**Background**

An integrator is automating transport between the mixing rooms and the filling line of a paint plant. Goods stand on steel stands, and solvent vapour may be present along the route. The integrator needs an explosion-proof automated guided vehicle that backs under a stand, lifts it, carries it away and sets it down. The maker is a fabrication and machine shop.

**Goals**

- Carry 800 kg at 0.9 m/s or more.
- Turn on the spot within a 2,100 mm circle.
- Lift through its full travel within 6 s, holding the load if power fails.
- Work an eight-hour shift on one charge, at a mean draw of 320 W.
- Stop laden from full speed on the level within 0.6 m.
- Let staff lower a load and push a dead vehicle away without power.
- Works cost of €65,000 at 40 vehicles a year.

**Constraints**

- Stands: 1,100 mm clear between the legs, underside 550 mm above the floor. They rest on two cross-bearers 750 mm apart, and must rise at least 40 mm off the floor.
- Length up to 1,900 mm, height up to 1,350 mm, unladen mass up to 750 kg.
- Ramps of 5 % and floor steps of 5 mm.
- Zone 1, gas group IIB, temperature class T4, to IEC 60079. An enclosure meant to contain an explosion must hold 7 bar, and 1.5 times that in the type test. No static charge may build up.
- Driverless truck safety to ISO 3691-4. Under the moving platform, either the 25 mm finger gap of ISO 13854 or sensing.
- The site's chargers give 48 V and up to 32 A, through a plug with a pilot contact.
- No press or moulding tools are to be bought. Two fitters with a shop crane assemble each vehicle.

The designer's answer:

**What the stand and the aisle decide**

I size for 1,500 kg gross: 800 kg of load and up to 700 kg of vehicle, against a mass budget of 600 kg. The stand's underside at 550 mm fixes the lift. A table at 516 mm passes under with 34 mm to spare, and 80 mm of stroke takes it to 596, so the stand rises 46 mm. At 1,000 mm wide the table leaves 50 mm to each leg, and at 860 mm long it takes bearers 750 apart.

Everything behind the tower must go under the stand, so controls and lidar stand in front. Steering from the front about a rear axle at x = 510 would swing the far corner through about 2,830 mm. Two driven wheels on an axle in the middle turn the vehicle within 2·√(857² + 370²) = 1,867 mm. That settles differential drive, with casters 510 mm ahead and behind.

Power electronics and battery can't be made intrinsically safe, and a purged housing would need air on board. I choose flameproof boxes for power and intrinsically safe circuits for bumpers, limit sensors, safety edges and gauge. Both boxes flat behind the lift would add 460 mm there and, with the load kept over the axle, swing the rear corners through about 2,740 mm. So one stands upright in the tower and the other lies at the rear. They also balance each other about the axle.

**Keeping the tyres loaded**

Six wheels on a rigid frame would leave the drive wheels hanging in a hollow. Springs strong enough for the laden vehicle, about 6.3 kN on the tyres, would take all or nearly all of the empty one's weight, 5.9 to 6.8 kN, off its casters. So each drive wheel shares a rocker with the rear caster of its side. The pivot lies 195 mm behind the axle and 315 ahead of the caster. With the weight centred, the tyres carry 315/705 of it, and 43 to 45 % as the casters trail one way or the other, empty or laden.

With the drive wheel at a ramp's foot and the rear caster on the slope, the rocker tilts 2.9° and the chassis 0.8°. The 2.1° between them fits the 2.5° of travel, which ends on rubber pads.

Climbing 5 % takes 736 N, and rolling at 2 % another 294 N: 52 N·m per wheel at 100 mm radius. A 2.4 N·m motor through 30:1 at 90 % gives 64 N·m rated, 160 peak, and 1.05 m/s. The 15 mm S355 carrier plate runs between wheel and caster, so their offset loads twist it in opposite senses. The pivot pin bears 5.5 kN per side in dry composite bushes.

Front casters are rated 500 kg and rear ones 450 kg. When a jacking screw lifts each braked wheel so that a dead vehicle can be pushed, the casters carry all of it, up to about 410 kg each.

**Lifting level with one motor**

A scissor with 600 mm arms, its pins 215 mm apart in height when folded, stands at 21° and needs 8.9/tan 21° = 23 kN from one actuator to start. Four jacks with their own flameproof motors would lift straight, but need four brakes and drives that keep step. To spare three motors and drives, I link the jacks. One motor, the same type as the wheel drives, turns four worm screw jacks through three bevel gearboxes and six jaw couplings.

The load with about 100 kg of table is 8.9 kN. The motor gives 2.4 × 3 × 6 × 2π/0.006 × 25 % = 11.3 kN at 16 mm/s. The Tr30 × 6 screws lock themselves, and the motor brake holds as well. A hand hexagon winds 1 mm a turn at about 6 N·m.

Screws shouldn't take side load, so four chromed posts run in short dry bushes and carry the hard stops, 2 mm beyond each end of the stroke. They bolt to 100 mm blocks boxed in by ribs under the top frame, which keeps them upright when the table bends. The frame is a 20 mm S355 lattice. If the two main bars alone carry a bearer, each sees 1.96 kN × 207 mm = 406 N·m at the outermost spindle-head screw, or 210 MPa on the net section, under the 345 MPa yield of S355. Repeated lifts at that stress could crack it at the holes, so its fatigue life must be worked out. Four spindles never end at exactly the same height, so a shim over each is ground to its measured gap.

At the bottom of the stroke the table's rim is 25 mm above the lid. That spares a finger but not a hand, so a pressure-sensitive edge hangs under each end of the frame, 11 mm above the lid at the rear and 12 mm above the body in front.

**Boxes that hold an explosion**

Milled from solid, each box would start as about 124 kg of aluminium to leave 30. A welded steel box distorts at the very flange that must be flat. Sand casting suits 80 boxes a year, and one pattern serves both, differing only in machining; that saves tooling money. In iron, the two boxes with covers would weigh some 165 kg more than the 100 kg of aluminium and use up the mass limit.

The A356 floor is 22 mm thick, and the walls run from 22 at their foot to 21 at the flange. As a clamped plate, a 17 mm floor would see about 120 MPa at 7 bar and 185 at the test, close to the yield of heat-treated A356 and too near a burst. With 22 mm the test brings 185 × (17/22)² = 110 MPa, for about 8 kg more in both boxes; the foot of the walls takes the same bending. Walls that don't thicken toward the flange won't feed the floor, so the foundry chills it. At the 10.5 bar test the 446 × 366 opening pushes the cover with 171 kN, or 5.7 kN on each of thirty M10 screws, before prying. Tightened to 45 N·m, each clamps with about 22 kN; with prying the worst bears 27 of its 34 kN, and the joint opens 0.15 mm of the 0.2 allowed. The cover is 30 mm 6061, milled, with its joint face bare.

All 23 cable entries of the boxes use resin-filled barrier glands. Power runs from the battery to an isolator on the tower and on to the control box. The wheel motors' cables enter the drive bay through its front cross wall, with slack for the rockers. Intrinsically safe leads have their own entry and junction box.

**Steel that needs no tools**

Forty a year suits laser cutting and bending. The 15 mm deck takes M10 threads directly. The shell is 2.5 mm S235, welded and powder coated, and carries only light fittings. Table top and toe guards are stainless. The guards end 12 mm above the floor: a 5 % ramp rises 10 mm between a front caster's contact and the guard's far edge. Antistatic tyres, bonding leads and a floor strap drain charge.

**Putting it together**

The chassis and shell are welded and coated first. Each rocker is filled on the bench and raised into its fork. The lift goes in by crane as one unit, without its motor, which follows from the rear; then come the boxes, cables and resin. Bellows, shims, frame and table follow, and panels close the vehicle.

**Check against the brief**

- Payload 800 kg: met by the lift, 11.3 kN against 8.9; open for the top frame until its fatigue is calculated.
- Speed: met on the level and uphill, 1.05 m/s; missed downhill, 0.75 against 0.9. The buyer must be asked whether that will do; if not, the drive tyres need more load or grip. Turning circle: met, 1,867 mm.
- Lift time: met, 5 s. Holding without power: met by screws and brake; even without friction, 8.9 kN puts 0.5 N·m on a brake of 4.
- Stand: met; 34 mm under it, 50 mm each side, 46 mm of rise.
- Size: met, 1,714 long and 1,194 high.
- Mass: to be tested. The budget is 600 kg, but a sum of the pieces comes nearer 695, and about 700 with flank scanners.
- Shift: to be tested. On paper it is 2,880 Wh against 2,560. An ageing battery loses more than the 11 % left, and two flank scanners of up to 10 W each would take 160 Wh more and leave 6 %, so the battery needs more capacity, and the draw must be measured over a whole shift.
- Stopping: to be tested. Half a metre needs 1.1 m/s², or 1,650 N; the drives give 3,200 N at peak. Downhill it would need a friction of 0.38, laden or empty, so the safety controller holds the descent to 0.75 m/s: over the same half metre that takes 1,500 × 0.75² + 736 = 1,580 N, no more than on the level. A tilt sensor in the control box tells it of the slope. Braking at 1.1 m/s² would look like 6° of slope to a plain one, so this one has a gyro; how soon it acts at the head of a ramp must be tried.
- Ramps and steps: to be tested. Both pass on paper (a step takes about 105 N·m per drive wheel, of 160), but under 2 mm is left at the front toe guards, and worn caster tyres would use that up, so the guards must end higher.
- Explosion protection: to be tested. By calculation the floors bear the test pressure, at 110 MPa where 185 would be close to yield; the control box's wall with eleven cable entries has yet to be calculated. The soundness of the chilled floor, the joint gap and the T4 surface temperatures await the type test.
- Static: to be tested by measuring every bond.
- Truck safety: not yet met. Scanners watch both ends but not the flanks. A turn on the spot swings corners and stand sideways, so each flank needs a flameproof safety scanner that stops it; its view past the stand's legs has to be worked out.
- Finger protection: to be tested. The 25 mm at the rim has nothing to spare and shrinks to 23 if the table overruns onto its lower stops; the safety edges must then guard it.
- Charging: met, through a 32 A socket that is dead without a plug.
- Work without power: met on the level by hand drive and jacking screws. With the brake lever open, 80 turns at no more than 6 N·m lower the load, and the jacked vehicle rolls at 294 N. On a ramp nothing brakes it then, so a way to hold it must be added.
- Tooling and labour: met; there is one casting pattern and no press tool.
- Cost: not costed; the bought flameproof units must first be priced against the €65,000. One motor type, one lift motor and one box pattern serve it.

I accept three burdens: shims ground for each vehicle, a battery that comes out only with the table raised, and a lift motor that is changed at the depot.

Open points, not yet in the model that follows:
- Flank scanners: they hold up its release.
- Battery: it needs more capacity.
- Front toe guards: they must end higher above the floor.
- Dead vehicle on a ramp: it needs a way to be held.

design.py (build123d, millimetres) builds the pieces and their assembly, and ends with product, the parts list, where each made piece names the folder of its shop programs. Its other words: bodies: what moves as one, the first standing still; joins: how the copies of a body hold; joints: a tree, each at 0 in the pose drawn; holds_by: the pair that keeps a setting, or hand, or load; flexible: thin and springy; stops: copies that meet at the end of a range; couples: gears, screws, belts and cables; rolls: how it runs on the floor; cables: drawn only; order: each copy with the way it comes from, and how far; show: about six seconds of the product at work; along: threaded on before the wire is fixed; slings: cloth or cord fast to two bodies; carries: the load of its use; yearly: how many are made in a year; spec: the ratings, loads, sizes and flows of such a product; drives: what moves each axis; tools: tool points with their payload; unit: two parts of one bought reducer or screw. Part 1 of 5:

FILE: design.py
"""Explosion-proof lifting AGV for 800 kg: differential drive, four screw jacks, flameproof control and battery boxes."""
import math

from build123d import *

# The tower stands at -x, the near side is -y, and the origin lies on the floor between the drive wheels.

# ---- Chassis
HALF_L, HALF_W, CORNER = 800, 370, 30
SILL_Z, LEDGE_Z, LEDGE_X = 35, 95, 677
DECK_Z, DECK_T = 205, 15
DECK_TOP = DECK_Z + DECK_T
PLATE_T, RAIL_T = 6, 8
INNER_W = HALF_W - PLATE_T
BAY_X = 240  # half the length of the drive bay and of its cover
SLING_HOLE, SLING_AT = 18, (641, 165)
CROSS_T, FLOOR_T = 8, 4
SPINE_L, SPINE_W, SPINE_H, SPINE_WALL, SPINE_R = 1120, 50, 150, 4, 8  # also the duct for the rear signal cables
DECK_WINDOWS = [(260, 420, 35, 260), (440, 555, 35, 125), (12, 95, 35, 230)]  # x0, x1, y0, y1 in each quarter
DUCT_WINDOW = (575, 660, -125, 125)
COVER_NOTCH, TYRE_NOTCH = 15, (70, 296)
BAY_GLANDS, BAY_GLAND = (102, 62), 20  # power and encoder cable of each motor through the front cross wall
TRAY, TRAY_T, TRAY_Y, TRAY_TIES = (260, 50, 22), 2, 329, (-100, 0, 100)  # bridges the tyre's notch
SENSOR_HOLE, OUTLET_H = 26, 19

# ---- Casters
CASTER_X, CASTER_Y = 510, 205
GUARD_D, GUARD_T, GUARD_H = 296, 2, 33
GUARD_Z = 12  # the guards end above the floor, to clear a 5 mm step and the foot of a 5 % ramp
CASTER_D, CASTER_W, CASTER_TRAIL = 160, 45, 55
REAR_CASTER_D, REAR_CASTER_H, REAR_CASTER_TRAIL = 125, 165, 45  # low, to stand under the rockers
CASTER_PLATE, CASTER_BOLTS = (140, 110, 8), (52.5, 40)  # the usual 105 x 80 pattern

# ---- Shell
SKIN, SKIN_R, SEAM = 2.5, 2.5, 1.1
SKIN_W = HALF_W - SKIN
BODY_Z, WALL_Z, LID_Z = 465, 454, 466
TOWER_X, ROOF_Z = -455, 1100
POCKET_X, POCKET_Z = 275, 402
HATCH = (226, 319)  # half sizes of the opening under the bellows
PANEL_GAP, PANEL_DEPTH, PANEL_INSET = 1.5, 14, 15
SIDE_PANEL, SIDE_PANEL_AT = (253, 588), (-612.5, 564)
TOP_PANEL, TOP_PANEL_AT = (253, 182), (-612.5, 979)
FRONT_PANEL, FRONT_PANEL_Z = (634, 614), 553
BREATHER_D, BREATHER_Y, BREATHER_INSET = 5, 130, 14
GAUGE_PANEL, GAUGE_Z, GAUGE_INSET, GAUGE_WINDOW = (154, 81), 321, 11, (72, 41)
COVER_Z, ARCH_R, COVER_LEG_X = 251, 120, 133
SERVICE_PANEL = (2 * BAY_X, 130)  # over the far wheel cover, for the lift's hand drive, brake lever and grease nipples
LUG_L, LUG_W, LUG_T, LUG_END = 40, 24, 6, 12
LID_LUG, LID_LUG_T, LUG_THREAD = (22, 26), 15, 12
LID_PLAY, LID_HOLE = 2, 7.5  # between each lug and the lid's flange, and round each screw
LID_SCREW_X = 537
RECESS_W, RECESS_Z, RECESS_H, RECESS_LEAN = 356, 890, 183, 20
RECESS_DEPTH = RECESS_H * math.tan(math.radians(RECESS_LEAN))
POST, POST_WALL, POST_R, POST_Y, POST_TOP = 40, 4, 8, 290, 1090  # tower frame
POST_X = TOWER_X - SKIN - POST / 2
PAD_L, PAD_T, VENT_D = 40, 15, 6

# ---- Outside fittings
SCREEN, SCREEN_GLASS, SCREEN_AT = (220, 144, 16), (184, 111), 88
SCREEN_CUT, SCREEN_BOLTS = (180, 110), (100, 62)
STOP_Y, STOP_Z, STOP_PLATE_D, STOP_PLATE_T = 260, 981, 115, 2
STOP_HOLE = 22.5  # IEC 60947-5-1 mounting hole
STOP_TAB = (50, 12, 3)
REAR_STOP_AT = (180, 353)  # ISO 3691-4 asks for a stop within reach of each end and each side
CONTACT_D, CONTACT_L, REAR_CONTACT_L, REAR_CONTACT_LEAD = 40, 60, 45, 34  # the rear blocks are short, to clear the battery box
START_AT = (140, SCREEN_AT)
STOP_VENT_D, STOP_VENT_R, STOP_VENT_ANGLES = 7, 41, (40, 65, 90, 115, 140)
LIDAR_X, REAR_SCANNER_X, LIDAR_D, LIDAR_FEET = -632, 740, 120, 45
LIDAR_BASE_H, LIDAR_WINDOW_H, LIDAR_CAP_H = 27, 45, 22
GROMMET_X, GROMMET_HOLE = -512, 14
SCANNER_X, SCANNER_FLANGE, SCANNER_D, SCANNER_H, SCANNER_BOLTS = 738, 100, 92, 45, 41
BUMPER_L, BUMPER_H = 57, LEDGE_Z - SILL_Z
BUMPER_BOLTS, BUMPER_BOLT_Z = (-300, -100, 100, 300), 62
ISOLATOR_AT, ISOLATOR_BOLTS, DIAL_HOLE, DIAL_RIM = (-618, 984), (61, 48), 87, 76
ISOLATOR_BODY = (140, 116, 100)
BEACON_AT, BEACON_WINDOW, BEACON_BOLTS, BEACON_D = (-366, 352), (80, 102), (56, 66), 55
BEACON_PANE, PANE_T, BRACKET_T, BEACON_DEPTH, BEACON_SET = (136, 156), 2, SKIN, 96, 36
BEACON_TIERS, BEACON_GROOVES = (35, 44, 30), (27, 31)
BEACON_FEET = [(18, 0), (-18, 0)]
GAUGE_DEPTH, GAUGE_BOLT, GAUGE_CASE_T = 50, 45, 28
ANTENNA_AT, ANTENNA_L, ANTENNA_STUD = (-260, 360), 46, 15
SOCKET_AT, SOCKET_HOLE, SOCKET_BOLTS, SOCKET_MOUTH = (308, 353), 45, 22, 34

# ---- Drives
WHEEL_D, AXLE_Z = 200, 100
CARRIER_Y, CARRIER_T = 295, 15  # sizes along the axle count outward from the carrier's outer face
WHEEL_IN, WHEEL_OUT, RIM_D, RIM_LIP_D, RIM_LIP_T, RIM_BORE = 5, 70, 174, 190, 4, 148
WEB_IN, WEB_OUT, HUB_PILOT, HUB_CAP_D, WHEEL_PCD = 50, 58, 120, 80, 132
TREAD_COUNT, TREAD_ROWS = 40, 7
WHEEL_RATIO = 30
MOTOR_FLANGE, MOTOR_FLANGE_T, MOTOR_PILOT, MOTOR_PCD = 110, 12, 95, 130  # 110 frame servo flange
MOTOR_D, MOTOR_L, MOTOR_SHAFT, MOTOR_ENTRIES, MOTOR_ENTRY_R = 105, 225, 19, (178, 206), 75
MOTOR_ANGLES, REDUCER_ANGLES = (45, 135, 225, 315), (0, 180)
MOTOR_RELEASE, MOTOR_RELEASE_R = 144, 62  # the cam that lifts the brake by hand
PLAY, SLIP = 0.05, 0.03  # running play and play of a pilot, on diameter

# ---- Rockers: each drive wheel shares one with the rear caster of its side, so that the two tyres carry 44 % of the weight, empty or laden
CARRIER_OUTLINE = [(-208, -25), (-60, -60), (60, -60), (110, -50), (378, -55), (400, -55), (400, -30), (465, 28), (555, 28), (620, -30), (620, -55), (640, -55), (640, 30), (580, 86),
                   (420, 86), (270, 50), (225, 50), (135, 90), (-50, 90), (-100, 40), (-208, 25)]  # about the axle; it arches over the caster
PIVOT_X, PIVOT_D, ROCK = 195, 25, 2.5  # the foot or crest of a 5 % ramp takes 2.1 degrees
PIVOT_BUSH = (PIVOT_D, 28, 21.5, 35)  # bore, seat, length and flange
PIVOT_BOSS_D, PIVOT_COLLAR_D, PIVOT_BOSS_OUT, PIVOT_BOSS_GAP = 45, 50, 23, 0.2
FORK_OUTLINE, FORK_T = [(45, 105), (-25, 105), (-25, 35), (-60, -5), (-60, -36), (45, -36)], 10  # about the pivot
FORK_OUT = PIVOT_BOSS_OUT + 2  # a bush's flange and 0.5 of play lie between boss and fork
KEEPER, KEEPER_T, KEEPER_BOLTS = (-77, 35, -34, -8.5), 10, [(-47, -22), (22, -22)]  # its edges and holes, about the pivot
PIN_ENDS, PIN_THREAD, PIN_SLOT = (-52, 53), 18, KEEPER_T + 0.8
SEAT, SEAT_T, STAY_T = (140, 135), 15, 6
STAY_OUTLINE = [(60, 180), (60, 165), (125, 120), (134, 45), (156, 45), (146, 135), (82, 180)]  # inward from the caster's axis, and above the floor
ROCKER_SLOT = (CARRIER_Y - CARRIER_T - 4, CARRIER_Y + 4, 160)  # through the rear cross wall
BUFFER, BUFFERS_AT = (30, CARRIER_T, 5), [(-25, 90), (505, 86)]
FOOT_X, FOOT_W, FOOT_T, FOOT_MITRE = 122, 40, 25, 18
FOOT_TOP = SILL_Z + FOOT_T
# To push a dead vehicle, each jacking screw is run down onto its foot: four more turns lift the braked wheel 4 mm, and the casters carry all
JACKING_X, JACKING_OUT, JACKING_GAP, JACKING_L = -177, 42, 22, 80
BLOCK, BLOCK_BOLT = (60, 30, 55), 19

# ---- Lift
STROKE, OVERRUN = 80, 2  # the sensors end the stroke, and the hard stops lie beyond them
FINGER_GAP = 25  # ISO 13854, between the lid and the edge of the lowered table
TABLE, TABLE_R, TABLE_EDGE = (860, 1000), 30, 25
TABLE_Z = LID_Z + FINGER_GAP + TABLE_EDGE
TABLE_T, SKIRT_T, FRAME_T, FRAME_CLEAR = 4, 3, 20, 6
FRAME_Z = TABLE_Z - TABLE_T - FRAME_T
HEAD_D, SHIM_T = 76, 3  # a spindle sets its head in steps of 1.5, so each shim is ground to its own gap, 2.25 to 3.75
HEAD_Z = FRAME_Z - SHIM_T
BASE, BASE_T, BASE_NOTCH = (436, 600), 14.5, (42, 57)  # 15 mm plate, faced on top
BASE_TOP = DECK_TOP + BASE_T
BASE_BOLTS = [(50, 270), (198, 100)]  # in each quarter
JACK_X, JACK_Y, JACK_OFFSET, SHAFT_H = 140, 240, 45, 45
JACK_FOOT_T, JACK_TAIL, JACK_HEAD_PCD, JACK_SLIDE = 14, 45, 56, 20  # each jack slides into its coupling
BALL_D, BALL_DEPTH, BALL_PIN, JACK_NIPPLE = 32, 26, 8, 50  # the swivel head and the grease nipple
JACK_BOLTS = [(38, 48), (-38, 48), (-38, -83), (38, -83)]
JACK_LEAD, JACK_RATIO, BEVEL_RATIO = 6, 6, 3
LINE_Y, SHAFT_Z = JACK_Y - JACK_OFFSET, BASE_TOP + SHAFT_H
SHAFT_D, KEY_W, KEY_TOP, KEYWAY_TOP = 16, 5, 10, 10.3  # DIN 6885 key 5 x 5
TEE_HALF, TEE_BOLTS, TEE_FACE, TEE_STUB = 45, 37, 75, 94
BEVEL_HALF, BEVEL_BOLTS, BEVEL_STUB, HAND_HEX = 35, 28, 54, 13
COUPLING_D, COUPLING_HUB, COUPLING_GAP, SPIDER_T = 40, 17, 16, 12
WORM_STUB, PINION_STUB = JACK_X - BEVEL_STUB - COUPLING_GAP, LINE_Y - TEE_STUB - COUPLING_GAP
GUIDE_Y, GUIDE_D, GUIDE_HEAD, GUIDE_THREAD, GUIDE_RELIEF = 100, 30, 40, 26, 1
SLIDE = 0.17  # play of a post in its bush; the chrome takes 0.02
POST_BLOCK, POST_BLOCK_H, POST_BLOCK_HOLE = 40, 100, 14.5  # welded under the top frame; the four seats are faced in one set-up
RIB_H, RIB_T = 90, 6  # the ribs box the blocks in: with 800 kg on the table's corners a post strays 0.04 at its bush, inside its play
POST_SEAT_Z = FRAME_Z - POST_BLOCK_H
HOUSING_D, HOUSING_H, HOUSING_PILOT, HOUSING_FLANGE, HOUSING_FLANGE_T, HOUSING_PCD = 54, 110, 8, 84, 14, 70
HOUSING_BORE, HOUSING_NECK = 44, 28  # the post's foot and its stop washer stay inside, out of the dirt
GUIDE_BUSH = (GUIDE_D, 34, 26, 42)  # bore, seat, length and flange
GUIDE_SHOULDER = BASE_TOP + HOUSING_H + (GUIDE_BUSH[1] - GUIDE_D) / 2 + OVERRUN
GUIDE_END = BASE_TOP + HOUSING_H - HOUSING_NECK - STROKE - OVERRUN
WASHER_D, WASHER_T = 42, 8  # the upper stop, sized for a stalled motor
BELLOWS, BELLOWS_FOLD, BELLOWS_FOLDS, BELLOWS_CORNER = (262, 355), 19, 5, 30
LOWER_RING_T, UPPER_RING_T, RING_X, RING_Y = 3, 5, 234, 327
LOWER_RING_Y, LOWER_SCREW_X, LOWER_SCREW_Y = 362, 192, 354  # screwed from outside, so that the bellows can be lifted for service
BELLOWS_Z, BELLOWS_TOP = POCKET_Z + LOWER_RING_T, FRAME_Z - UPPER_RING_T
FRAME_RIM, STUD_Y, STUD_HOLE = 20, 425, 10.5
FRAME_BARS_X, FRAME_BARS_Y = [(JACK_X, 50), (RING_X, 20)], [(0, 16), (JACK_Y, 44), (RING_Y, 20)]  # place and width
LIMIT_X, LIMIT_W, LIMIT_T, LIMIT_BOLT = -175, 60, 5, (-24, 12)
RIB_X, RIB_Z = -JACK_X - RIB_T / 2, FRAME_Z - RIB_H / 2  # the outer face of the front cross rib, and the height of its holes
FLAG_X, FLAG_TAB, FLAG_BOLT, FLAG_EDGES = RIB_X - LIMIT_T, (280, 300), 15, (-25, 16, 40)
LIMIT_ZS = (FLAG_TAB[0], FLAG_TAB[1] + STROKE)  # an edge of the tab reaches each sensor at its end of the stroke
# Two leads hang in loops from the cross rib to the limit bracket: the table's bond on the near side, the safety edges' lead on the far side
LOOP_RIB_Y, LOOP_BRACKET_Y, LOOP_BRACKET_Z, LOOP_Y, LOOP_Z = 50, 18, 345, 70, 260
LEAD_D, PALM_T, BARREL, SERRATED_T = 4, 1.7, (15.75, 2.4), 0.6
EARTH_STUD_AT, FRAME_EARTH_X, FRAME_EARTH_THREAD = (-75, STUD_Y), 75, 10  # under the far overhang, where the bond can be seen and tested
# A safety edge hangs under each end of the table, round the part of the frame that comes down over the body
EDGE_W, EDGE_RAIL_T, EDGE_RUBBER_H, EDGE_HALF, EDGE_LEG_X = 16, 6, 9, HALF_W + 5, BELLOWS[0] + 4
EDGE_X, EDGE_SCREW_X, EDGE_LEAD_X = 408, 290, 310
RIM_Y = TABLE[1] / 2 - FRAME_CLEAR - FRAME_RIM / 2
GROOVE_Y, GROOVE_W, GROOVE_DEPTH = 290, 6, 5  # the edges' leads cross the frame's bars into the bellows here

# ---- Flameproof boxes, in their own frame: z runs from the back to the cover
BOX, BOX_H, BOX_WALL, BOX_FLOOR = (488, 408), 185, 21, 22  # for an explosion of 7 bar inside
BOX_DRAFT, CORE_DRAFT = 1, 1.25  # the walls are 22 thick at their foot, as the floor is; the foundry chills the floor
BOX_FLANGE, BOX_FLANGE_T, BOX_COVER_T, BOX_EDGE = (540, 460), 20, 30, 15
BOX_BOLT_GAPS = (8, 7)  # thirty M10 8.8 at 45 N m: at the 10.5 bar test the worst bears 27 of its 34 kN, and the joint opens 0.15 of the 0.2 allowed
COVER_PIN, COVER_PIN_HOLE = (12, 70), 13  # two pins carry the upright cover while its screws are out
HANDLE_L, HANDLE_X, HANDLE_THREAD, HANDLE_PAD = 150, 110, 14, 5
BOSS_H, BOSS_X, BOSS_Y, BAR_Y = 28, 200, 100, 125
BAR_THREAD, BOSS_THREAD = 14, 14
BAR = (2 * POST_Y + 30, 40, 8)
CONTROL_Z, BATTERY_X = 570, 537
CONTROL_X = POST_X - POST / 2 - PAD_T - BAR[2]
ROW_A, ROW_B, ROW_C = 50, 100, SOCKET_AT[1] - DECK_TOP - BAR[2]  # heights of the cable entries
SPOT_D, SPOT_DEPTH = {20: 36, 25: 44}, 2.5  # a spot face seats each gland
GLAND_L = 46  # its nut stands beyond the box's flange, where a spanner reaches it
BARRIER_GLANDS, POT_Z, POT_L = {20: (13, 30, 18), 25: (17, 36, 23)}, 6, 22  # bore, hexagon and compound pot of each thread
MOUNT, MOUNT_T = (430, 350), 4
MOUNT_TOP = BOSS_H + MOUNT_T
# Cable entries: wall, place along it, row, thread
CONTROL_ENTRIES = {
    "right power": ("-y", -80, ROW_A, 20), "right encoder": ("-y", -20, ROW_A, 20), "left encoder": ("-y", 40, ROW_A, 20), "left power": ("-y", 100, ROW_A, 20), "lift power": ("-y", 160, ROW_A, 20),
    "battery bus": ("-y", -50, ROW_B, 20), "rear scanner": ("-y", 10, ROW_B, 20), "scanner": ("-y", 70, ROW_B, 20), "lift encoder": ("-y", 130, ROW_B, 20), "beacon": ("-y", 190, ROW_B, 20),
    "intrinsically safe": ("-y", -165, ROW_B, 20), "antenna": ("-x", 0, ROW_C, 20), "left stop": ("+y", 80, ROW_C, 20), "start": ("+y", 15, ROW_C, 20), "screen": ("+y", -50, ROW_C, 20),
    "lidar": ("+y", -115, ROW_C, 20), "right stop": ("+y", -180, ROW_C, 20), "supply": ("+y", 150, ROW_B, 25),
    "rear left stop": ("-x", 60, ROW_C, 20), "rear right stop": ("-x", 30, (ROW_A + ROW_B) / 2, 20)}
BATTERY_ENTRIES = {"charge": ("-x", 33, ROW_C, 20), "bus": ("-x", -60, ROW_C, 20), "supply": ("+x", -60, ROW_C, 25)}
# Units: width and height, and the place of each. Low ones stand under the upper entries; the barriers have a corner and an entry of their own, 55 from every other terminal
UNIT_L, UNIT_EAR, UNIT_ROW = 90, 51, 116
UNITS = {"Servo drive": ((40, 100), [(137, 0), (90, 0), (184, 0)]), "Converter": ((40, 90), [(43, 0)]), "Safety controller": ((68, 100), [(-18, 0)]), "Navigation computer": ((66, 100), [(-92, 0)]),
         "Main fuse": ((22, 35), [(58, UNIT_ROW)]), "Contactor": ((40, 60), [(20, UNIT_ROW), (-27, UNIT_ROW)]), "Precharge relay": ((30, 40), [(-69, UNIT_ROW)]),
         "Barrier block": ((50, 80), [(CONTROL_ENTRIES["intrinsically safe"][1], -75)])}
CHARGE_X = -172
CHARGE_UNITS = {"Charge contactor": ((40, 60), [(CHARGE_X, 0)]), "Charge fuse": ((22, 35), [(CHARGE_X - 33, 0)])}  # on the floor of the battery box
CHARGE_THREAD = 9
TILT, TILT_EAR, TILT_AT = (40, 40, 25), 26, (-160, 15)  # the tilt sensor lies low, under the leads to the far wall
RAIL_W, RAIL_H, RAIL_EAR = 65, 78, 7
RAILS = {"Terminal rail": (258, (43, -93)), "Supply rail": (84, (134, 93))}  # length and place; 55 of room for the cores lies between each and its wall
BOARD, BOARD_T, BOARD_AT, BOARD_HOLES, BOARD_LIFT = (76, 104), 1.6, (-135, UNIT_ROW), (33, 47), 8
BOARD_PLUGS = {"supply": (16, 44), "safe 1": (-16, 44), "safe 2": (-31, 33), "bus": (-31, 18), "limits": (-31, -12),
               "right brake": (-19, -44), "left brake": (0, -44), "lift brake": (19, -44), "beacon": (31, -12)}
BATTERY, BATTERY_POST = (290, 335, 135), 12
BATTERY_POSTS = {"supply": (1, -60, ROW_C), "bus": (-1, -60, ROW_C), "charge": (-1, 75, 110)}  # side, place along it and height in the box
# The junction box of the intrinsically safe circuits stands on the deck, behind the far side panel
JUNCTION, JUNCTION_EAR, JUNCTION_GLAND = (160, 75, 55), 88, 18
JUNCTION_ENTRIES = {"front bumper": -63, "rear bumper": -42, "control": -21, "gauge": 0, "lower limit": 21, "upper limit": 42, "safety edges": 63}
JUNCTION_AT = (CONTROL_X - ROW_B - JUNCTION_ENTRIES["control"], 300)
STRAP_X = 330
FAR_LANES = {"antenna": (326, 746), "rear left stop": (335, 755), "rear right stop": (344, 764)}  # the y of each cable along the deck, and its x behind the battery box
BUS_LANE = 316

# ---- Grease nipple DIN 71412 A
GREASE_NIPPLE_D = 6  # thread, major diameter
GREASE_NIPPLE_DEEP = 5.5  # length of the thread
GREASE_NIPPLE_AF = 7  # hexagon, across flats
GREASE_NIPPLE_BODY = 3  # height of the hexagon
GREASE_NIPPLE_ANGLE = 0  # the head's lean from the thread's axis
GREASE_NIPPLE_Z = 3  # height at which the head's axis leaves the thread's
GREASE_NIPPLE_OUT = 0  # along the head's axis to its foot
GREASE_NIPPLE_HEAD = 6.5  # diameter of the head's bead, which the coupler grips

# ---- P-clip, rubber-lined, for M5
P_CLIP_W, P_CLIP_T, P_CLIP_BEND = 12, 0.8, 1.5  # the band, and the inner radius of its upper leg's bend
P_CLIP_LINER, P_CLIP_WIDE, P_CLIP_RUN, P_CLIP_ARC = 1.5, 14.4, 3.2, 268  # the rubber: thickness, width, straight length and angle round the loop
P_CLIP_HOLE, P_CLIP_HX, P_CLIP_END = 5.3, 11, 17  # the screw's hole; from the lead to the screw and to the legs' end
P_CLIP_AXIS, P_CLIP_LEGS = LEAD_D / 2 + P_CLIP_LINER + P_CLIP_T, 2 * P_CLIP_T + 0.2

PITCH = {3: 0.5, 4: 0.7, 5: 0.8, 6: 1, 8: 1.25, 10: 1.5, 12: 1.75}
CLEAR = {3: 3.4, 4: 4.5, 5: 5.5, 6: 6.6, 8: 9, 10: 11, 12: 13.5}
SUNK = {5: 11.2, 8: 17.92}  # ISO 10642 heads
COUNTERBORE = {8: (15, 8.5), 12: (20, 12.5)}  # for ISO 4762 heads
CLINCH = {5: 6.4, 6: 8.7}  # holes for clinch nuts
STUD_FLANGE_T = 0.8  # of a weld stud
UP, DOWN = (Align.CENTER, Align.CENTER, Align.MIN), (Align.CENTER, Align.CENTER, Align.MAX)
X, Y, Z = Vector(1, 0, 0), Vector(0, 1, 0), Vector(0, 0, 1)


def four(x, y, about=(0, 0)):
    return [(about[0] + i * x, about[1] + j * y) for i, j in ((1, 1), (-1, 1), (-1, -1), (1, -1))]


def circle_of(d, angles):
    return [(d / 2 * math.cos(math.radians(a)), d / 2 * math.sin(math.radians(a))) for a in angles]


def spot(at, z=Z, x=None):
    return Location(Plane(at, x_dir=x, z_dir=z))


def octagon(x, y, cut):
    return [(x, y - cut), (x - cut, y), (cut - x, y), (-x, y - cut), (-x, cut - y), (cut - x, -y), (x - cut, -y), (x, cut - y)]


def patch(x0, x1, y0, y1, r=0):
    """A rectangle from its edges."""
    with BuildSketch() as sketch:
        with Locations(((x0 + x1) / 2, (y0 + y1) / 2)):
            Rectangle(abs(x1 - x0), abs(y1 - y0))
        if r:
            fillet(sketch.vertices(), r)
    return sketch.sketch


def folded(points, t=SKIN, r=SKIN_R):
    """The section of a bent sheet; the points follow one face, and the metal lies on their left."""
    face = [Vector(p) for p in points]
    ways = [(b - a).normalized() for a, b in zip(face, face[1:])]
    left = [Vector(-w.Y, w.X) for w in ways]
    back = [p + (a + b) * (t / (1 + a.dot(b))) for p, a, b in zip(face, left[:1] + left, left + left[-1:])]
    with BuildSketch() as section:
        Polygon(*[(p.X, p.Y) for p in face + back[::-1]], align=None)
        for p, q, a, b in zip(face[1:], back[1:], ways, ways[1:]):
            outer, inner = (p, q) if a.cross(b).Z > 0 else (q, p)
            fillet(section.vertices().sort_by_distance(inner)[0], r)
            fillet(section.vertices().sort_by_distance(outer)[0], r + t)
    return section.sketch


def turned(*points):
    """Half the section of a round piece, from (diameter, z) points, ready to revolve about z."""
    with BuildSketch(Plane.XZ) as section:
        Polygon(*[(d / 2, z) for d, z in points], align=None)
    return section.sketch


def pan(blank, edges):
    """A panel with its face on z = 0 and a flange along each edge; edges run anticlockwise, with a relief at each end."""
    root, relief = SKIN + SKIN_R + 2, 3  # the notches keep the bends from tearing
    section = folded([(0, PANEL_DEPTH), (0, 0), (root, 0)])
    with BuildPart() as panel:
        extrude(blank, SKIN, dir=Z)
        for a, b in edges:
            way = Vector(b) - Vector(a)
            start = Plane(a, x_dir=Z.cross(way), z_dir=way)
            with BuildSketch(start.offset(-relief)):
                Rectangle(2 * root, 4 * SKIN)
            extrude(amount=way.length + 2 * relief, mode=Mode.SUBTRACT)
            extrude(start * section, way.length, dir=way)
    return panel.part


def plain_pan(opening, inset=PANEL_INSET):
    """A rectangular panel for an opening; its flanges stop short of the lugs in the corners."""
    x, y = (size / 2 - PANEL_GAP for size in opening)
    short = inset + LUG_END + 3
    return pan(patch(-x, x, -y, y, 1.5), [((short - x, -y), (x - short, -y)), ((x, short - y), (x, y - short)), ((x - short, y), (short - x, y)), ((-x, y - short), (-x, short - y))])


def corners(opening, inset=PANEL_INSET):
    return four(opening[0] / 2 - inset, opening[1] / 2 - inset)


# Hole patterns that two or more pieces share
FRONT_CASTERS, REAR_CASTERS = ([(i * CASTER_X, j * CASTER_Y) for j in (-1, 1)] for i in (-1, 1))
CASTERS = FRONT_CASTERS + REAR_CASTERS
JACKS, GUIDES = four(JACK_X, JACK_Y), four(JACK_X, GUIDE_Y)
FRONT_CASTER_HOLES, REAR_CASTER_HOLES = ([p for c in casters for p in four(*CASTER_BOLTS, c)] for casters in (FRONT_CASTERS, REAR_CASTERS))
BASE_HOLES = [p for b in BASE_BOLTS for p in four(*b)]
JACK_HOLES = [(x + dx, y + math.copysign(1, y) * dy) for x, y in JACKS for dx, dy in JACK_BOLTS]
GEARBOX_HOLES = four(TEE_BOLTS, TEE_BOLTS) + [p for s in (-1, 1) for p in four(BEVEL_BOLTS, BEVEL_BOLTS, (0, s * LINE_Y))]
HOUSING_BOLTS = circle_of(HOUSING_PCD, MOTOR_ANGLES)
HOUSING_HOLES = [(x + dx, y + dy) for x, y in GUIDES for dx, dy in HOUSING_BOLTS]
LIMIT_HOLES = [(LIMIT_X + LIMIT_BOLT[0], s * LIMIT_BOLT[1]) for s in (-1, 1)]
HEAD_BOLTS = circle_of(JACK_HEAD_PCD, range(0, 360, 90))
HEAD_HOLES = [(x + dx, y + dy) for x, y in JACKS for dx, dy in HEAD_BOLTS]
RING_HOLES = four(RING_X, JACK_Y) + four(JACK_X, RING_Y) + [(RING_X, 0), (-RING_X, 0)]
LOWER_RING_HOLES = [(i * LOWER_SCREW_X, j * LOWER_SCREW_Y) for j in (-1, 1) for i in (-1, 0, 1)]
EDGE_BOLTS = [(EDGE_X, 0)] + [(x, s * RING_Y) for x in (EDGE_X, EDGE_SCREW_X) for s in (1, -1)]
EDGE_HOLES = [(s * x, y) for s in (-1, 1) for x, y in EDGE_BOLTS]
STUDS = four(JACK_X, STUD_Y) + four(TABLE[0] / 2 - FRAME_CLEAR - 15, STUD_Y)
WHEEL_BOLTS = circle_of(WHEEL_PCD, range(0, 360, 45))
MOTOR_BOLTS, REDUCER_BOLTS = circle_of(MOTOR_PCD, MOTOR_ANGLES), circle_of(MOTOR_PCD, REDUCER_ANGLES)
BLOCK_HOLES = [(JACKING_X + s * BLOCK_BOLT, 0) for s in (-1, 1)]
COVER_SCREWS = [(s * x, z) for x, z in ((BAY_X - PANEL_INSET, COVER_Z - PANEL_INSET), (BAY_X - PANEL_INSET, SILL_Z + FOOT_T / 2), (COVER_LEG_X, SILL_Z + FOOT_T / 2)) for s in (1, -1)]
LID_SEATS = [*[((LID_SCREW_X, s * HALF_W), (0, -s)) for s in (1, -1)], *[((HALF_L - CORNER / 2, s * (HALF_W - CORNER / 2)), (-1, -s)) for s in (1, -1)],
             ((HALF_L, 0), (-1, 0))]  # a point of the wall, and the way inward; none lies under the table
LID_SCREWS = [Vector(at) + Vector(way).normalized() * PANEL_INSET for at, way in LID_SEATS]
FLANGE_X, FLANGE_Y = (size / 2 - BOX_EDGE for size in BOX_FLANGE)
PITCH_X, PITCH_Y = 2 * FLANGE_X / BOX_BOLT_GAPS[0], 2 * FLANGE_Y / BOX_BOLT_GAPS[1]
BOX_BOLTS = ([(i * PITCH_X - FLANGE_X, s * FLANGE_Y) for s in (1, -1) for i in range(BOX_BOLT_GAPS[0] + 1)]
             + [(s * FLANGE_X, j * PITCH_Y - FLANGE_Y) for s in (1, -1) for j in range(1, BOX_BOLT_GAPS[1])])
COVER_PINS = [(s * 2.5 * PITCH_X, FLANGE_Y) for s in (1, -1)]
HANDLE_HOLES = four(HANDLE_X, HANDLE_L / 2)
UNIT_HOLES, CHARGE_HOLES = ([(x, y + s * UNIT_EAR) for _, places in table.values() for x, y in places for s in (1, -1)] for table in (UNITS, CHARGE_UNITS))
UNIT_HOLES += [(x + s * (length / 2 + RAIL_EAR), y) for length, (x, y) in RAILS.values() for s in (1, -1)]
UNIT_HOLES += [(TILT_AT[0] + s * TILT_EAR, TILT_AT[1]) for s in (1, -1)]
JUNCTION_HOLES = [(JUNCTION_AT[0] + s * JUNCTION_EAR, JUNCTION_AT[1]) for s in (1, -1)]
SOCKET_HOLES = four(SOCKET_BOLTS, SOCKET_BOLTS)


# ======== Chassis weldment

def make_deck_plate():
    with BuildPart() as deck:
        with BuildSketch():
            Polygon(*octagon(HALF_L, HALF_W, CORNER), align=None)
            for s in (1, -1):
                add(patch(-BAY_X, BAY_X, s * (HALF_W - COVER_NOTCH), s * (HALF_W + 20), 3), mode=Mode.SUBTRACT)
                add(patch(-TYRE_NOTCH[0], TYRE_NOTCH[0], s * TYRE_NOTCH[1], s * (HALF_W + 20), 10), mode=Mode.SUBTRACT)
                add(patch(s * DUCT_WINDOW[0], s * DUCT_WINDOW[1], *DUCT_WINDOW[2:], 15), mode=Mode.SUBTRACT)
            for i, j in four(1, 1):
                for x0, x1, y0, y1 in DECK_WINDOWS:
                    add(patch(i * x0, i * x1, j * y0, j * y1, 15), mode=Mode.SUBTRACT)
            with Locations(*JACKS, *GUIDES):
                Circle(JACK_TAIL / 2 + 3, mode=Mode.SUBTRACT)
        extrude(amount=DECK_T)
        with Locations(*JUNCTION_HOLES):
            Hole(5 / 2)
        with Locations(*FRONT_CASTER_HOLES, *BASE_HOLES):
            Hole(10 / 2)
        with Locations(*four(BAR_Y, POST_Y, (BATTERY_X, 0))):
            Hole(8 / 2)
    return deck.part


def make_side_plate():
    """From the drive bay (x = 0) to the bumper rail."""
    step, end = LEDGE_X - BAY_X, HALF_L - RAIL_T - BAY_X
    with BuildPart() as plate:
        with BuildSketch():
            Polygon((0, 0), (end, 0), (end, BUMPER_H), (step, BUMPER_H), (step, DECK_Z - SILL_Z), (0, DECK_Z - SILL_Z), align=None)
            with Locations((SLING_AT[0] - BAY_X, SLING_AT[1] - SILL_Z)):
                Circle(SLING_HOLE / 2, mode=Mode.SUBTRACT)
        extrude(amount=PLATE_T / 2, both=True)
    return plate.part


def make_end_wall():
    with BuildPart() as wall:
        with BuildSketch():
            add(patch(-INNER_W, INNER_W, -PLATE_T, DECK_Z - LEDGE_Z))
            with Locations((0, OUTLET_H)):
                Circle(SENSOR_HOLE / 2, mode=Mode.SUBTRACT)
        extrude(amount=PLATE_T)
    return wall.part


def ledge(middle, bolts):
    with BuildPart() as plate:
        with BuildSketch():
            add(patch(0, HALF_L - RAIL_T - LEDGE_X, -INNER_W, INNER_W))
        extrude(amount=PLATE_T)
        with Locations(*four(bolts, bolts, (middle - LEDGE_X, 0))):
            Hole(CLEAR[5] / 2)
    return plate.part


def make_front_ledge():
    return ledge(SCANNER_X, SCANNER_BOLTS)


def make_rear_ledge():
    return ledge(REAR_SCANNER_X, LIDAR_FEET)


def make_bumper_rail():
    with BuildPart() as rail:
        with BuildSketch():
            add(patch(-HALF_W, HALF_W, 0, BUMPER_H))
            with Locations(*[(y, BUMPER_BOLT_Z - SILL_Z) for y in BUMPER_BOLTS]):
                Circle(CLEAR[8] / 2, mode=Mode.SUBTRACT)
            with Locations((0, BUMPER_BOLT_Z - SILL_Z)):  # the bumper's lead
                Circle(8, mode=Mode.SUBTRACT)
        extrude(amount=RAIL_T)
    return rail.part


def cross_wall(entries=(), slots=()):
    high = DECK_Z - SILL_Z
    with BuildPart() as wall:
        with BuildSketch():
            add(patch(-INNER_W, INNER_W, 0, high))
            add(patch(-SPINE_W / 2 - 0.25, SPINE_W / 2 + 0.25, high - SPINE_H, high + 20, SPINE_R - 1), mode=Mode.SUBTRACT)
            for s in slots:
                add(patch(s * ROCKER_SLOT[0], s * ROCKER_SLOT[1], -20, ROCKER_SLOT[2] - SILL_Z, 6), mode=Mode.SUBTRACT)
        extrude(amount=CROSS_T)
        for y in entries:  # EN 60423 threads of 1.5 pitch
            with Locations((y, AXLE_Z - SILL_Z), (-y, AXLE_Z - SILL_Z)):
                Hole(BAY_GLAND / 2)
    return wall.part


def make_front_cross_wall():
    return cross_wall(BAY_GLANDS)


def make_rear_cross_wall():
    return cross_wall(slots=(1, -1))


def make_cable_tray():
    """A channel with holes for cable ties."""
    long, half, high = TRAY[0], TRAY[1] / 2, TRAY[2]
    with BuildPart() as tray:
        extrude(Plane.YZ * folded([(-half, high), (-half, 0), (half, 0), (half, high)], TRAY_T, TRAY_T), long / 2, both=True)
        with Locations(*[spot((x, 0, high - 7), Y) for x in TRAY_TIES]):
            Hole(6 / 2)
    return tray.part


def make_floor_plate():
    """About the middle between the front casters; +x is forward."""
    with BuildPart() as floor:
        with BuildSketch():
            add(patch(BAY_X + CROSS_T - CASTER_X, LEDGE_X - CASTER_X, -INNER_W, INNER_W))
            with Locations((0, CASTER_Y), (0, -CASTER_Y)):
                Circle(GUARD_D / 2, mode=Mode.SUBTRACT)
        extrude(amount=FLOOR_T)
        with Locations((STRAP_X - CASTER_X, 0)):  # earth point
            Hole(CLINCH[6] / 2)
    return floor.part


def make_toe_guard():
    with BuildPart() as guard:
        Cylinder(GUARD_D / 2, GUARD_H, align=UP)
        Hole(GUARD_D / 2 - GUARD_T)
    return guard.part


def box_tube(w, h, wall, r, length):
    with BuildPart() as tube:
        with BuildSketch():
            RectangleRounded(w, h, r)
            RectangleRounded(w - 2 * wall, h - 2 * wall, r - wall, mode=Mode.SUBTRACT)
        extrude(amount=length)
    return tube.part


def make_spine():
    return box_tube(SPINE_W, SPINE_H, SPINE_WALL, SPINE_R, SPINE_L)


def make_cover_foot():
    """It carries the wheel cover's lower screws, and at the front a jacking screw bears on it. +y is outward; it is the same either way up."""
    with BuildPart() as foot:
        with BuildSketch():
            Polygon((FOOT_X + FOOT_W * math.tan(math.radians(FOOT_MITRE)), -FOOT_W), (BAY_X, -FOOT_W), (BAY_X, 0), (FOOT_X, 0), align=None)
        extrude(amount=FOOT_T / 2, both=True)
        with Locations(*[spot((x, 0, 0), Y) for x in (COVER_LEG_X, BAY_X - PANEL_INSET)]):
            Hole(6 / 2, 12)
    return foot.part


def make_fork_cheek():
    """About the pivot. Two of them, welded to the deck and the rear cross wall, hold a rocker's pin."""
    with BuildPart() as cheek:
        with BuildSketch():
            Polygon(*FORK_OUTLINE, align=None)
        extrude(amount=FORK_T / 2, both=True)
        Hole(PIVOT_D / 2)
        with Locations(*KEEPER_BOLTS):
            Hole(8 / 2)
    return cheek.part


# ======== Shell weldment

def make_tower_post():
    return box_tube(POST, POST, POST_WALL, POST_R, POST_TOP - DECK_TOP)


def make_post_pad():
    """It carries the thread for the control box."""
    with BuildPart() as pad:
        with BuildSketch():
            RectangleRounded(POST - 2 * POST_R, PAD_L, 3)
        extrude(amount=PAD_T)
        Hole(8 / 2)
    return pad.part


def make_tower_beam():
    with BuildPart() as beam:
        add(box_tube(POST, POST, POST_WALL, POST_R, 2 * POST_Y - POST))
        with Locations(spot((0, POST / 2, POST), Y)):  # the tube is welded shut at both ends, and breathes here
            Hole(VENT_D / 2, 2 * POST_WALL)
    return beam.part


def side_sheet(bay_top, openings=(), windows=(), screws=()):
    """Drawn in the vehicle's x and z."""
    end, bend = HALF_L - CORNER - SEAM, SKIN + SKIN_R
    with BuildPart() as sheet:
        with BuildSketch() as outline:
            Polygon((-end, DECK_TOP), (-BAY_X, DECK_TOP), (-BAY_X, bay_top), (BAY_X, bay_top), (BAY_X, DECK_TOP), (end, DECK_TOP), (end, WALL_Z), (POCKET_X, WALL_Z),
                    (POCKET_X, POCKET_Z), (-POCKET_X, POCKET_Z), (-POCKET_X, BODY_Z), (TOWER_X, BODY_Z), (TOWER_X, ROOF_Z), (-end, ROOF_Z), align=None)
            for at, r in (((TOWER_X, ROOF_Z), bend), ((-POCKET_X, BODY_Z), bend), ((-POCKET_X, POCKET_Z), SKIN_R), ((POCKET_X, POCKET_Z), SKIN_R)):
                fillet(outline.vertices().sort_by_distance(at)[0], r)  # follows the bends beside it
            for size, at in [(SIDE_PANEL, SIDE_PANEL_AT), *openings]:
                with Locations(at):
                    RectangleRounded(*size, 2, mode=Mode.SUBTRACT)
            for size, at in windows:
                with Locations(at):
                    RectangleRounded(*size, 9, mode=Mode.SUBTRACT)
            for at in screws:
                with Locations(at):
                    Circle(CLEAR[5] / 2, mode=Mode.SUBTRACT)
        extrude(amount=SKIN)
    return sheet.part


def make_left_side_sheet():
    return side_sheet(COVER_Z, [(TOP_PANEL, TOP_PANEL_AT), (GAUGE_PANEL, (0, GAUGE_Z))], [(BEACON_WINDOW, BEACON_AT)], four(*BEACON_BOLTS, BEACON_AT))


def make_right_side_sheet():
    return side_sheet(COVER_Z + SERVICE_PANEL[1])


def end_section():
    """An end of the body with its two cut corners; +x is inward."""
    wing = CORNER - SEAM / math.sqrt(2)
    return folded([(wing, HALF_W - CORNER + wing), (0, HALF_W - CORNER), (0, CORNER - HALF_W), (wing, CORNER - HALF_W - wing)])


def make_front_sheet():
    with BuildPart() as sheet:
        extrude(end_section(), ROOF_Z - DECK_TOP, dir=Z)
        with BuildSketch(Plane.YZ.shift_origin((0, 0, -DECK_TOP))):
            with Locations((0, FRONT_PANEL_Z)):
                RectangleRounded(*FRONT_PANEL, 2)
            with Locations((0, RECESS_Z + RECESS_H / 2)):
                Rectangle(RECESS_W, RECESS_H)
            with Locations((STOP_Y, STOP_Z), (-STOP_Y, STOP_Z)):
                Circle(STOP_HOLE / 2)
        extrude(amount=SKIN, mode=Mode.SUBTRACT)
    return sheet.part


def make_rear_sheet():
    """It is fitted turned about z, so its y runs against the vehicle's."""
    socket = (-SOCKET_AT[0], SOCKET_AT[1])
    with BuildPart() as sheet:
        extrude(end_section(), WALL_Z - DECK_TOP, dir=Z)
        with BuildSketch(Plane.YZ.shift_origin((0, 0, -DECK_TOP))):
            with Locations(socket):
                Circle(SOCKET_HOLE / 2)
                with Locations(*SOCKET_HOLES):
                    Circle(CLINCH[5] / 2)
            with Locations((-ANTENNA_AT[0], ANTENNA_AT[1])):
                Circle(CLEAR[8] / 2)
            with Locations(*[(s * REAR_STOP_AT[0], REAR_STOP_AT[1]) for s in (1, -1)]):
                Circle(STOP_HOLE / 2)
        extrude(amount=SKIN, mode=Mode.SUBTRACT)
    return sheet.part


def make_tower_back():
    """Roof and rear wall of the tower, about their common edge."""
    front, cut = -HALF_L + SKIN - TOWER_X, CORNER - 1
    with BuildPart() as sheet:
        extrude(Plane.XZ * folded([(0, BODY_Z - ROOF_Z), (0, 0), (front, 0)]), SKIN_W, both=True)
        chamfer(sheet.edges().filter_by(Axis.Z).group_by(Axis.X)[0], cut)
        with Locations(*four(LIDAR_FEET, LIDAR_FEET, (LIDAR_X - TOWER_X, 0))):
            Hole(CLEAR[5] / 2)
        with Locations((GROMMET_X - TOWER_X, 0)):
            Hole(GROMMET_HOLE / 2)
    return sheet.part


def make_lift_pocket():
    """About the middle of the pocket's floor."""
    step = BODY_Z - POCKET_Z
    with BuildPart() as sheet:
        extrude(Plane.XZ * folded([(POCKET_X, WALL_Z - POCKET_Z), (POCKET_X, 0), (-POCKET_X, 0), (-POCKET_X, step), (TOWER_X - SKIN, step)]), SKIN_W, both=True)
        with BuildSketch():
            RectangleRounded(2 * HATCH[0], 2 * HATCH[1], 10)
        extrude(amount=-SKIN, mode=Mode.SUBTRACT)
        with Locations(*LOWER_RING_HOLES):
            Hole(CLINCH[5] / 2)
    return sheet.part


def make_screen_recess():
    """The leaning plate lies on z = 0 with its lower edge on the x axis; the recess's ceiling folds toward +z."""
    lean = math.radians(RECESS_LEAN)
    top = RECESS_H / math.cos(lean)
    with BuildPart() as recess:
        extrude(Plane.YZ * folded([(top - RECESS_DEPTH * math.sin(lean), RECESS_DEPTH * math.cos(lean)), (top, 0), (0, 0)]), RECESS_W / 2, both=True)
        with BuildSketch():
            with Locations((0, SCREEN_AT)):
                RectangleRounded(*SCREEN_CUT, 4)
                with Locations(*four(*SCREEN_BOLTS)):
                    Circle(CLEAR[5] / 2)
            with Locations(START_AT):
                Circle(STOP_HOLE / 2)
        extrude(amount=-SKIN, mode=Mode.SUBTRACT)
    return recess.part


def make_recess_cheek():
    lap = 8
    with BuildPart() as cheek:
        with BuildSketch():
            Polygon((0, -lap), (lap, -lap), (RECESS_DEPTH + 2 * lap, RECESS_H + lap), (0, RECESS_H + lap), align=None)
        extrude(amount=SKIN / 2, both=True)
    return cheek.part


def panel_lug(hole):
    with BuildPart() as lug:
        with BuildSketch():
            add(patch(-LUG_END, LUG_L - LUG_END, -LUG_W / 2, LUG_W / 2, 2))
        extrude(amount=LUG_T)
        Hole(hole / 2)
    return lug.part


def make_panel_lug():
    return panel_lug(6)


def make_stud_lug():
    return panel_lug(7)


def make_lid_lug():
    """Its back lies on x = 0, its top on z = 0; above the wall it steps back from the lid's flange."""
    (deep, high), step = LID_LUG, WALL_Z - LID_Z + SKIN - LID_PLAY
    with BuildPart() as lug:
        with BuildSketch(Plane.XZ):
            Polygon((0, -high), (deep, -high), (deep, 0), (2 * LID_PLAY, 0), (LID_PLAY, -LID_PLAY), (LID_PLAY, step), (0, step - LID_PLAY), align=None)
        extrude(amount=LID_LUG_T / 2, both=True)
        with Locations((PANEL_INSET - SKIN, 0)):
            Hole(6 / 2, LUG_THREAD)
    return lug.part


def make_gauge_bracket():
    """A hat; its feet lie on z = 0."""
    leg, foot = 102, 127
    with BuildPart() as bracket:
        extrude(Plane.XZ * folded([(-foot, 0), (-leg, 0), (-leg, GAUGE_DEPTH), (leg, GAUGE_DEPTH), (leg, 0), (foot, 0)]), 12, both=True)
        with Locations((GAUGE_BOLT, 0), (-GAUGE_BOLT, 0)):
            Hole(CLINCH[5] / 2)
    return bracket.part


# ======== Panels: the face lies on z = 0, and +z is inward

def make_front_panel():
    with BuildPart() as panel:
        add(plain_pan(FRONT_PANEL))
        with Locations(*corners(FRONT_PANEL)):
            Hole(CLEAR[6] / 2)
        with Locations(*[(s * BREATHER_Y, FRONT_PANEL[1] / 2 - BREATHER_INSET) for s in (1, -1)]):
            Hole(BREATHER_D / 2)
    return panel.part


def make_service_panel():
    with BuildPart() as panel:
        add(plain_pan(SERVICE_PANEL))
        with Locations(*corners(SERVICE_PANEL)):
            Hole(CLEAR[6] / 2)
    return panel.part


def make_side_panel():
    with BuildPart() as panel:
        add(plain_pan(SIDE_PANEL))
        with Locations(*corners(SIDE_PANEL)):
            Hole(CLEAR[6] / 2)
    return panel.part


def make_isolator_panel():
    dial = (TOP_PANEL_AT[0] - ISOLATOR_AT[0], ISOLATOR_AT[1] - TOP_PANEL_AT[1])
    with BuildPart() as panel:
        add(plain_pan(TOP_PANEL))
        with Locations(dial):
            Hole(DIAL_HOLE / 2)
        with Locations(*four(*ISOLATOR_BOLTS, dial)):
            Hole(CLEAR[5] / 2)
    return panel.part

def make_gauge_panel():
    with BuildPart() as panel:
        add(plain_pan(GAUGE_PANEL, GAUGE_INSET))
        with BuildSketch():
            RectangleRounded(*GAUGE_WINDOW, 4)
        extrude(amount=SKIN, mode=Mode.SUBTRACT)
        with Locations(*corners(GAUGE_PANEL, GAUGE_INSET)):
            Hole(CLEAR[6] / 2)
    return panel.part


def make_wheel_cover():
    """About the axle."""
    x, top, sill, low, short = BAY_X - PANEL_GAP, COVER_Z - PANEL_GAP - AXLE_Z, SILL_Z - AXLE_Z, FOOT_TOP + 4 - AXLE_Z, PANEL_INSET + LUG_END + 3
    with BuildSketch() as blank:
        add(patch(-x, x, sill, top, 1.5))
        Circle(ARCH_R, mode=Mode.SUBTRACT)
        Rectangle(2 * ARCH_R, 2 * ARCH_R, align=(Align.CENTER, Align.MAX), mode=Mode.SUBTRACT)
    edges = [((x, low), (x, top - short)), ((x - short, top), (short - x, top)), ((-x, top - short), (-x, low)), ((ARCH_R, -3), (ARCH_R, low)), ((-ARCH_R, low), (-ARCH_R, -3))]
    with BuildPart() as cover:
        add(pan(blank.sketch, edges))
        with Locations(*[(u, z - AXLE_Z) for u, z in COVER_SCREWS]):
            Hole(CLEAR[6] / 2)
    return cover.part


def make_rear_lid():
    """Its x counts from the pocket's rear wall."""
    end, short = HALF_L - POCKET_X, 7
    outline = [Vector(p) for p in ((0, -HALF_W), (end - CORNER, -HALF_W), (end, CORNER - HALF_W), (end, HALF_W - CORNER), (end - CORNER, HALF_W), (0, HALF_W))]
    root = SKIN + SKIN_R
    with BuildPart() as lid:
        with BuildSketch():
            Polygon(*[(p.X, p.Y) for p in outline], align=None)
            offset(amount=-root - 1, kind=Kind.INTERSECTION)
        extrude(amount=SKIN)
        for a, b in zip(outline, outline[1:] + outline[:1]):
            way = (b - a).normalized()
            first, last = (short if p.X == 0 else short / 2 for p in (a, b))
            start = Plane(a + way * first, x_dir=Z.cross(way), z_dir=way)
            extrude(start * folded([(0, LID_Z - WALL_Z), (0, 0), (root + 2, 0)]), (b - a).length - first - last, dir=way)
        with Locations(*[(p.X - POCKET_X, p.Y) for p in LID_SCREWS]):
            Hole(LID_HOLE / 2)
    return lid.part


def make_stop_plate():
    with BuildPart() as plate:
        Cylinder(STOP_PLATE_D / 2, STOP_PLATE_T, align=UP)
        Hole(STOP_HOLE / 2)
        with Locations(*circle_of(2 * STOP_VENT_R, STOP_VENT_ANGLES)):
            Hole(STOP_VENT_D / 2)
    return plate.part


def make_beacon_pane():
    with BuildPart() as pane:
        with BuildSketch():
            RectangleRounded(*BEACON_PANE, 5)
        extrude(amount=PANE_T)
        with Locations(*four(*BEACON_BOLTS)):
            Hole(CLEAR[6] / 2)
    return pane.part


def make_gauge_pane():
    with BuildPart() as pane:
        with BuildSketch():
            RectangleRounded(GAUGE_WINDOW[0] + 20, GAUGE_WINDOW[1] + 18, 4)
        extrude(amount=PANE_T)
    return pane.part


def make_beacon_bracket():
    """Window frame on z = 0, shelf and back wall; +z is inward."""
    low, top = -BEACON_PANE[1] / 2, BEACON_PANE[1] / 2
    with BuildPart() as bracket:
        extrude(Plane.YZ * folded([(low + 105, BEACON_DEPTH), (low, BEACON_DEPTH), (low, 0), (top, 0)], BRACKET_T, BRACKET_T), BEACON_PANE[0] / 2, both=True)
        with BuildSketch():
            RectangleRounded(BEACON_WINDOW[0] + 4, BEACON_WINDOW[1] + 4, 9)
            with Locations(*four(*BEACON_BOLTS)):
                Circle(CLINCH[5] / 2)
        extrude(amount=BRACKET_T, mode=Mode.SUBTRACT)
        with Locations(*[spot((x, low, BEACON_SET), Y) for x, _ in BEACON_FEET]):
            Hole(CLEAR[5] / 2, 2 * BRACKET_T)
        with Locations((0, low + BRACKET_T + OUTLET_H, BEACON_DEPTH)):
            Hole(GROMMET_HOLE / 2, 2 * BRACKET_T)
    return bracket.part


# ======== Rockers

def make_carrier_plate():
    """The rocker, about the axle, from z = 0 to -CARRIER_T. It is the same on both sides."""
    with BuildPart() as plate:
        with BuildSketch() as outline:
            Polygon(*CARRIER_OUTLINE, align=None)
            fillet(outline.vertices(), 4)
            with Locations((PIVOT_X, 0)):
                Circle((PIVOT_BOSS_D + PIVOT_BOSS_GAP) / 2, mode=Mode.SUBTRACT)
        extrude(amount=-CARRIER_T)
        Hole(MOTOR_PILOT / 2)
        chamfer(plate.edges().filter_by(GeomType.CIRCLE).filter_by(lambda e: e.radius > 40), 0.5)
        with Locations(*MOTOR_BOLTS, *REDUCER_BOLTS):
            Hole(CLEAR[8] / 2)
        with Locations(*BLOCK_HOLES):
            Hole(10 / 2)
    return plate.part


def make_pivot_boss():
    """z = 0 is the collar that lies on the rocker's outer face; the bore is H7 for two bushes."""
    bore, low, top = PIVOT_BUSH[1], -CARRIER_T - PIVOT_BOSS_OUT, PIVOT_BOSS_OUT
    with BuildPart() as boss:
        revolve(turned((bore, low + 1), (bore + 2, low), (PIVOT_BOSS_D - 2, low), (PIVOT_BOSS_D, low + 1), (PIVOT_BOSS_D, 0), (PIVOT_COLLAR_D, 0), (PIVOT_COLLAR_D, top - 1),
                       (PIVOT_COLLAR_D - 2, top), (bore + 2, top), (bore, top - 1)), Axis.Z)
    return boss.part


def make_pivot_pin():
    """z counts outward from the rocker's outer face; the keeper lies in the slot at -y."""
    d, (low, top) = PIVOT_D - PLAY, PIN_ENDS
    with BuildPart() as pin:
        revolve(turned((0, low), (d - 2, low), (d, low + 1), (d, top - 1), (d - 2, top), (0, top)), Axis.Z)
        with Locations((0, KEEPER[3], FORK_OUT + FORK_T)):
            Box(PIVOT_D, PIVOT_D, PIN_SLOT, align=(Align.CENTER, Align.MAX, Align.MIN), mode=Mode.SUBTRACT)
        with Locations((0, 0, top)):
            Hole(10 / 2, PIN_THREAD)
    return pin.part


def make_pin_keeper():
    """About the pivot."""
    with BuildPart() as keeper:
        with BuildSketch():
            add(patch(*KEEPER, 3))
            with Locations(*KEEPER_BOLTS):
                Circle(CLEAR[8] / 2, mode=Mode.SUBTRACT)
        extrude(amount=KEEPER_T / 2, both=True)
    return keeper.part


def make_caster_seat():
    """About the caster's axis; the edge at +y is welded to the rocker."""
    edge = CARRIER_Y - CARRIER_T - CASTER_Y
    with BuildPart() as seat:
        with BuildSketch() as outline:
            add(patch(-SEAT[0] / 2, SEAT[0] / 2, edge - SEAT[1], edge))
            fillet(outline.vertices().group_by(Axis.Y)[0], 12)
        extrude(amount=SEAT_T)
        with Locations(*four(*CASTER_BOLTS)):
            Hole(10 / 2)
    return seat.part


def make_guard_stay():
    """It reaches round the caster's sweep to the inner side of the toe guard."""
    with BuildPart() as stay:
        with BuildSketch():
            Polygon(*STAY_OUTLINE, align=None)
        extrude(amount=STAY_T / 2, both=True)
    return stay.part
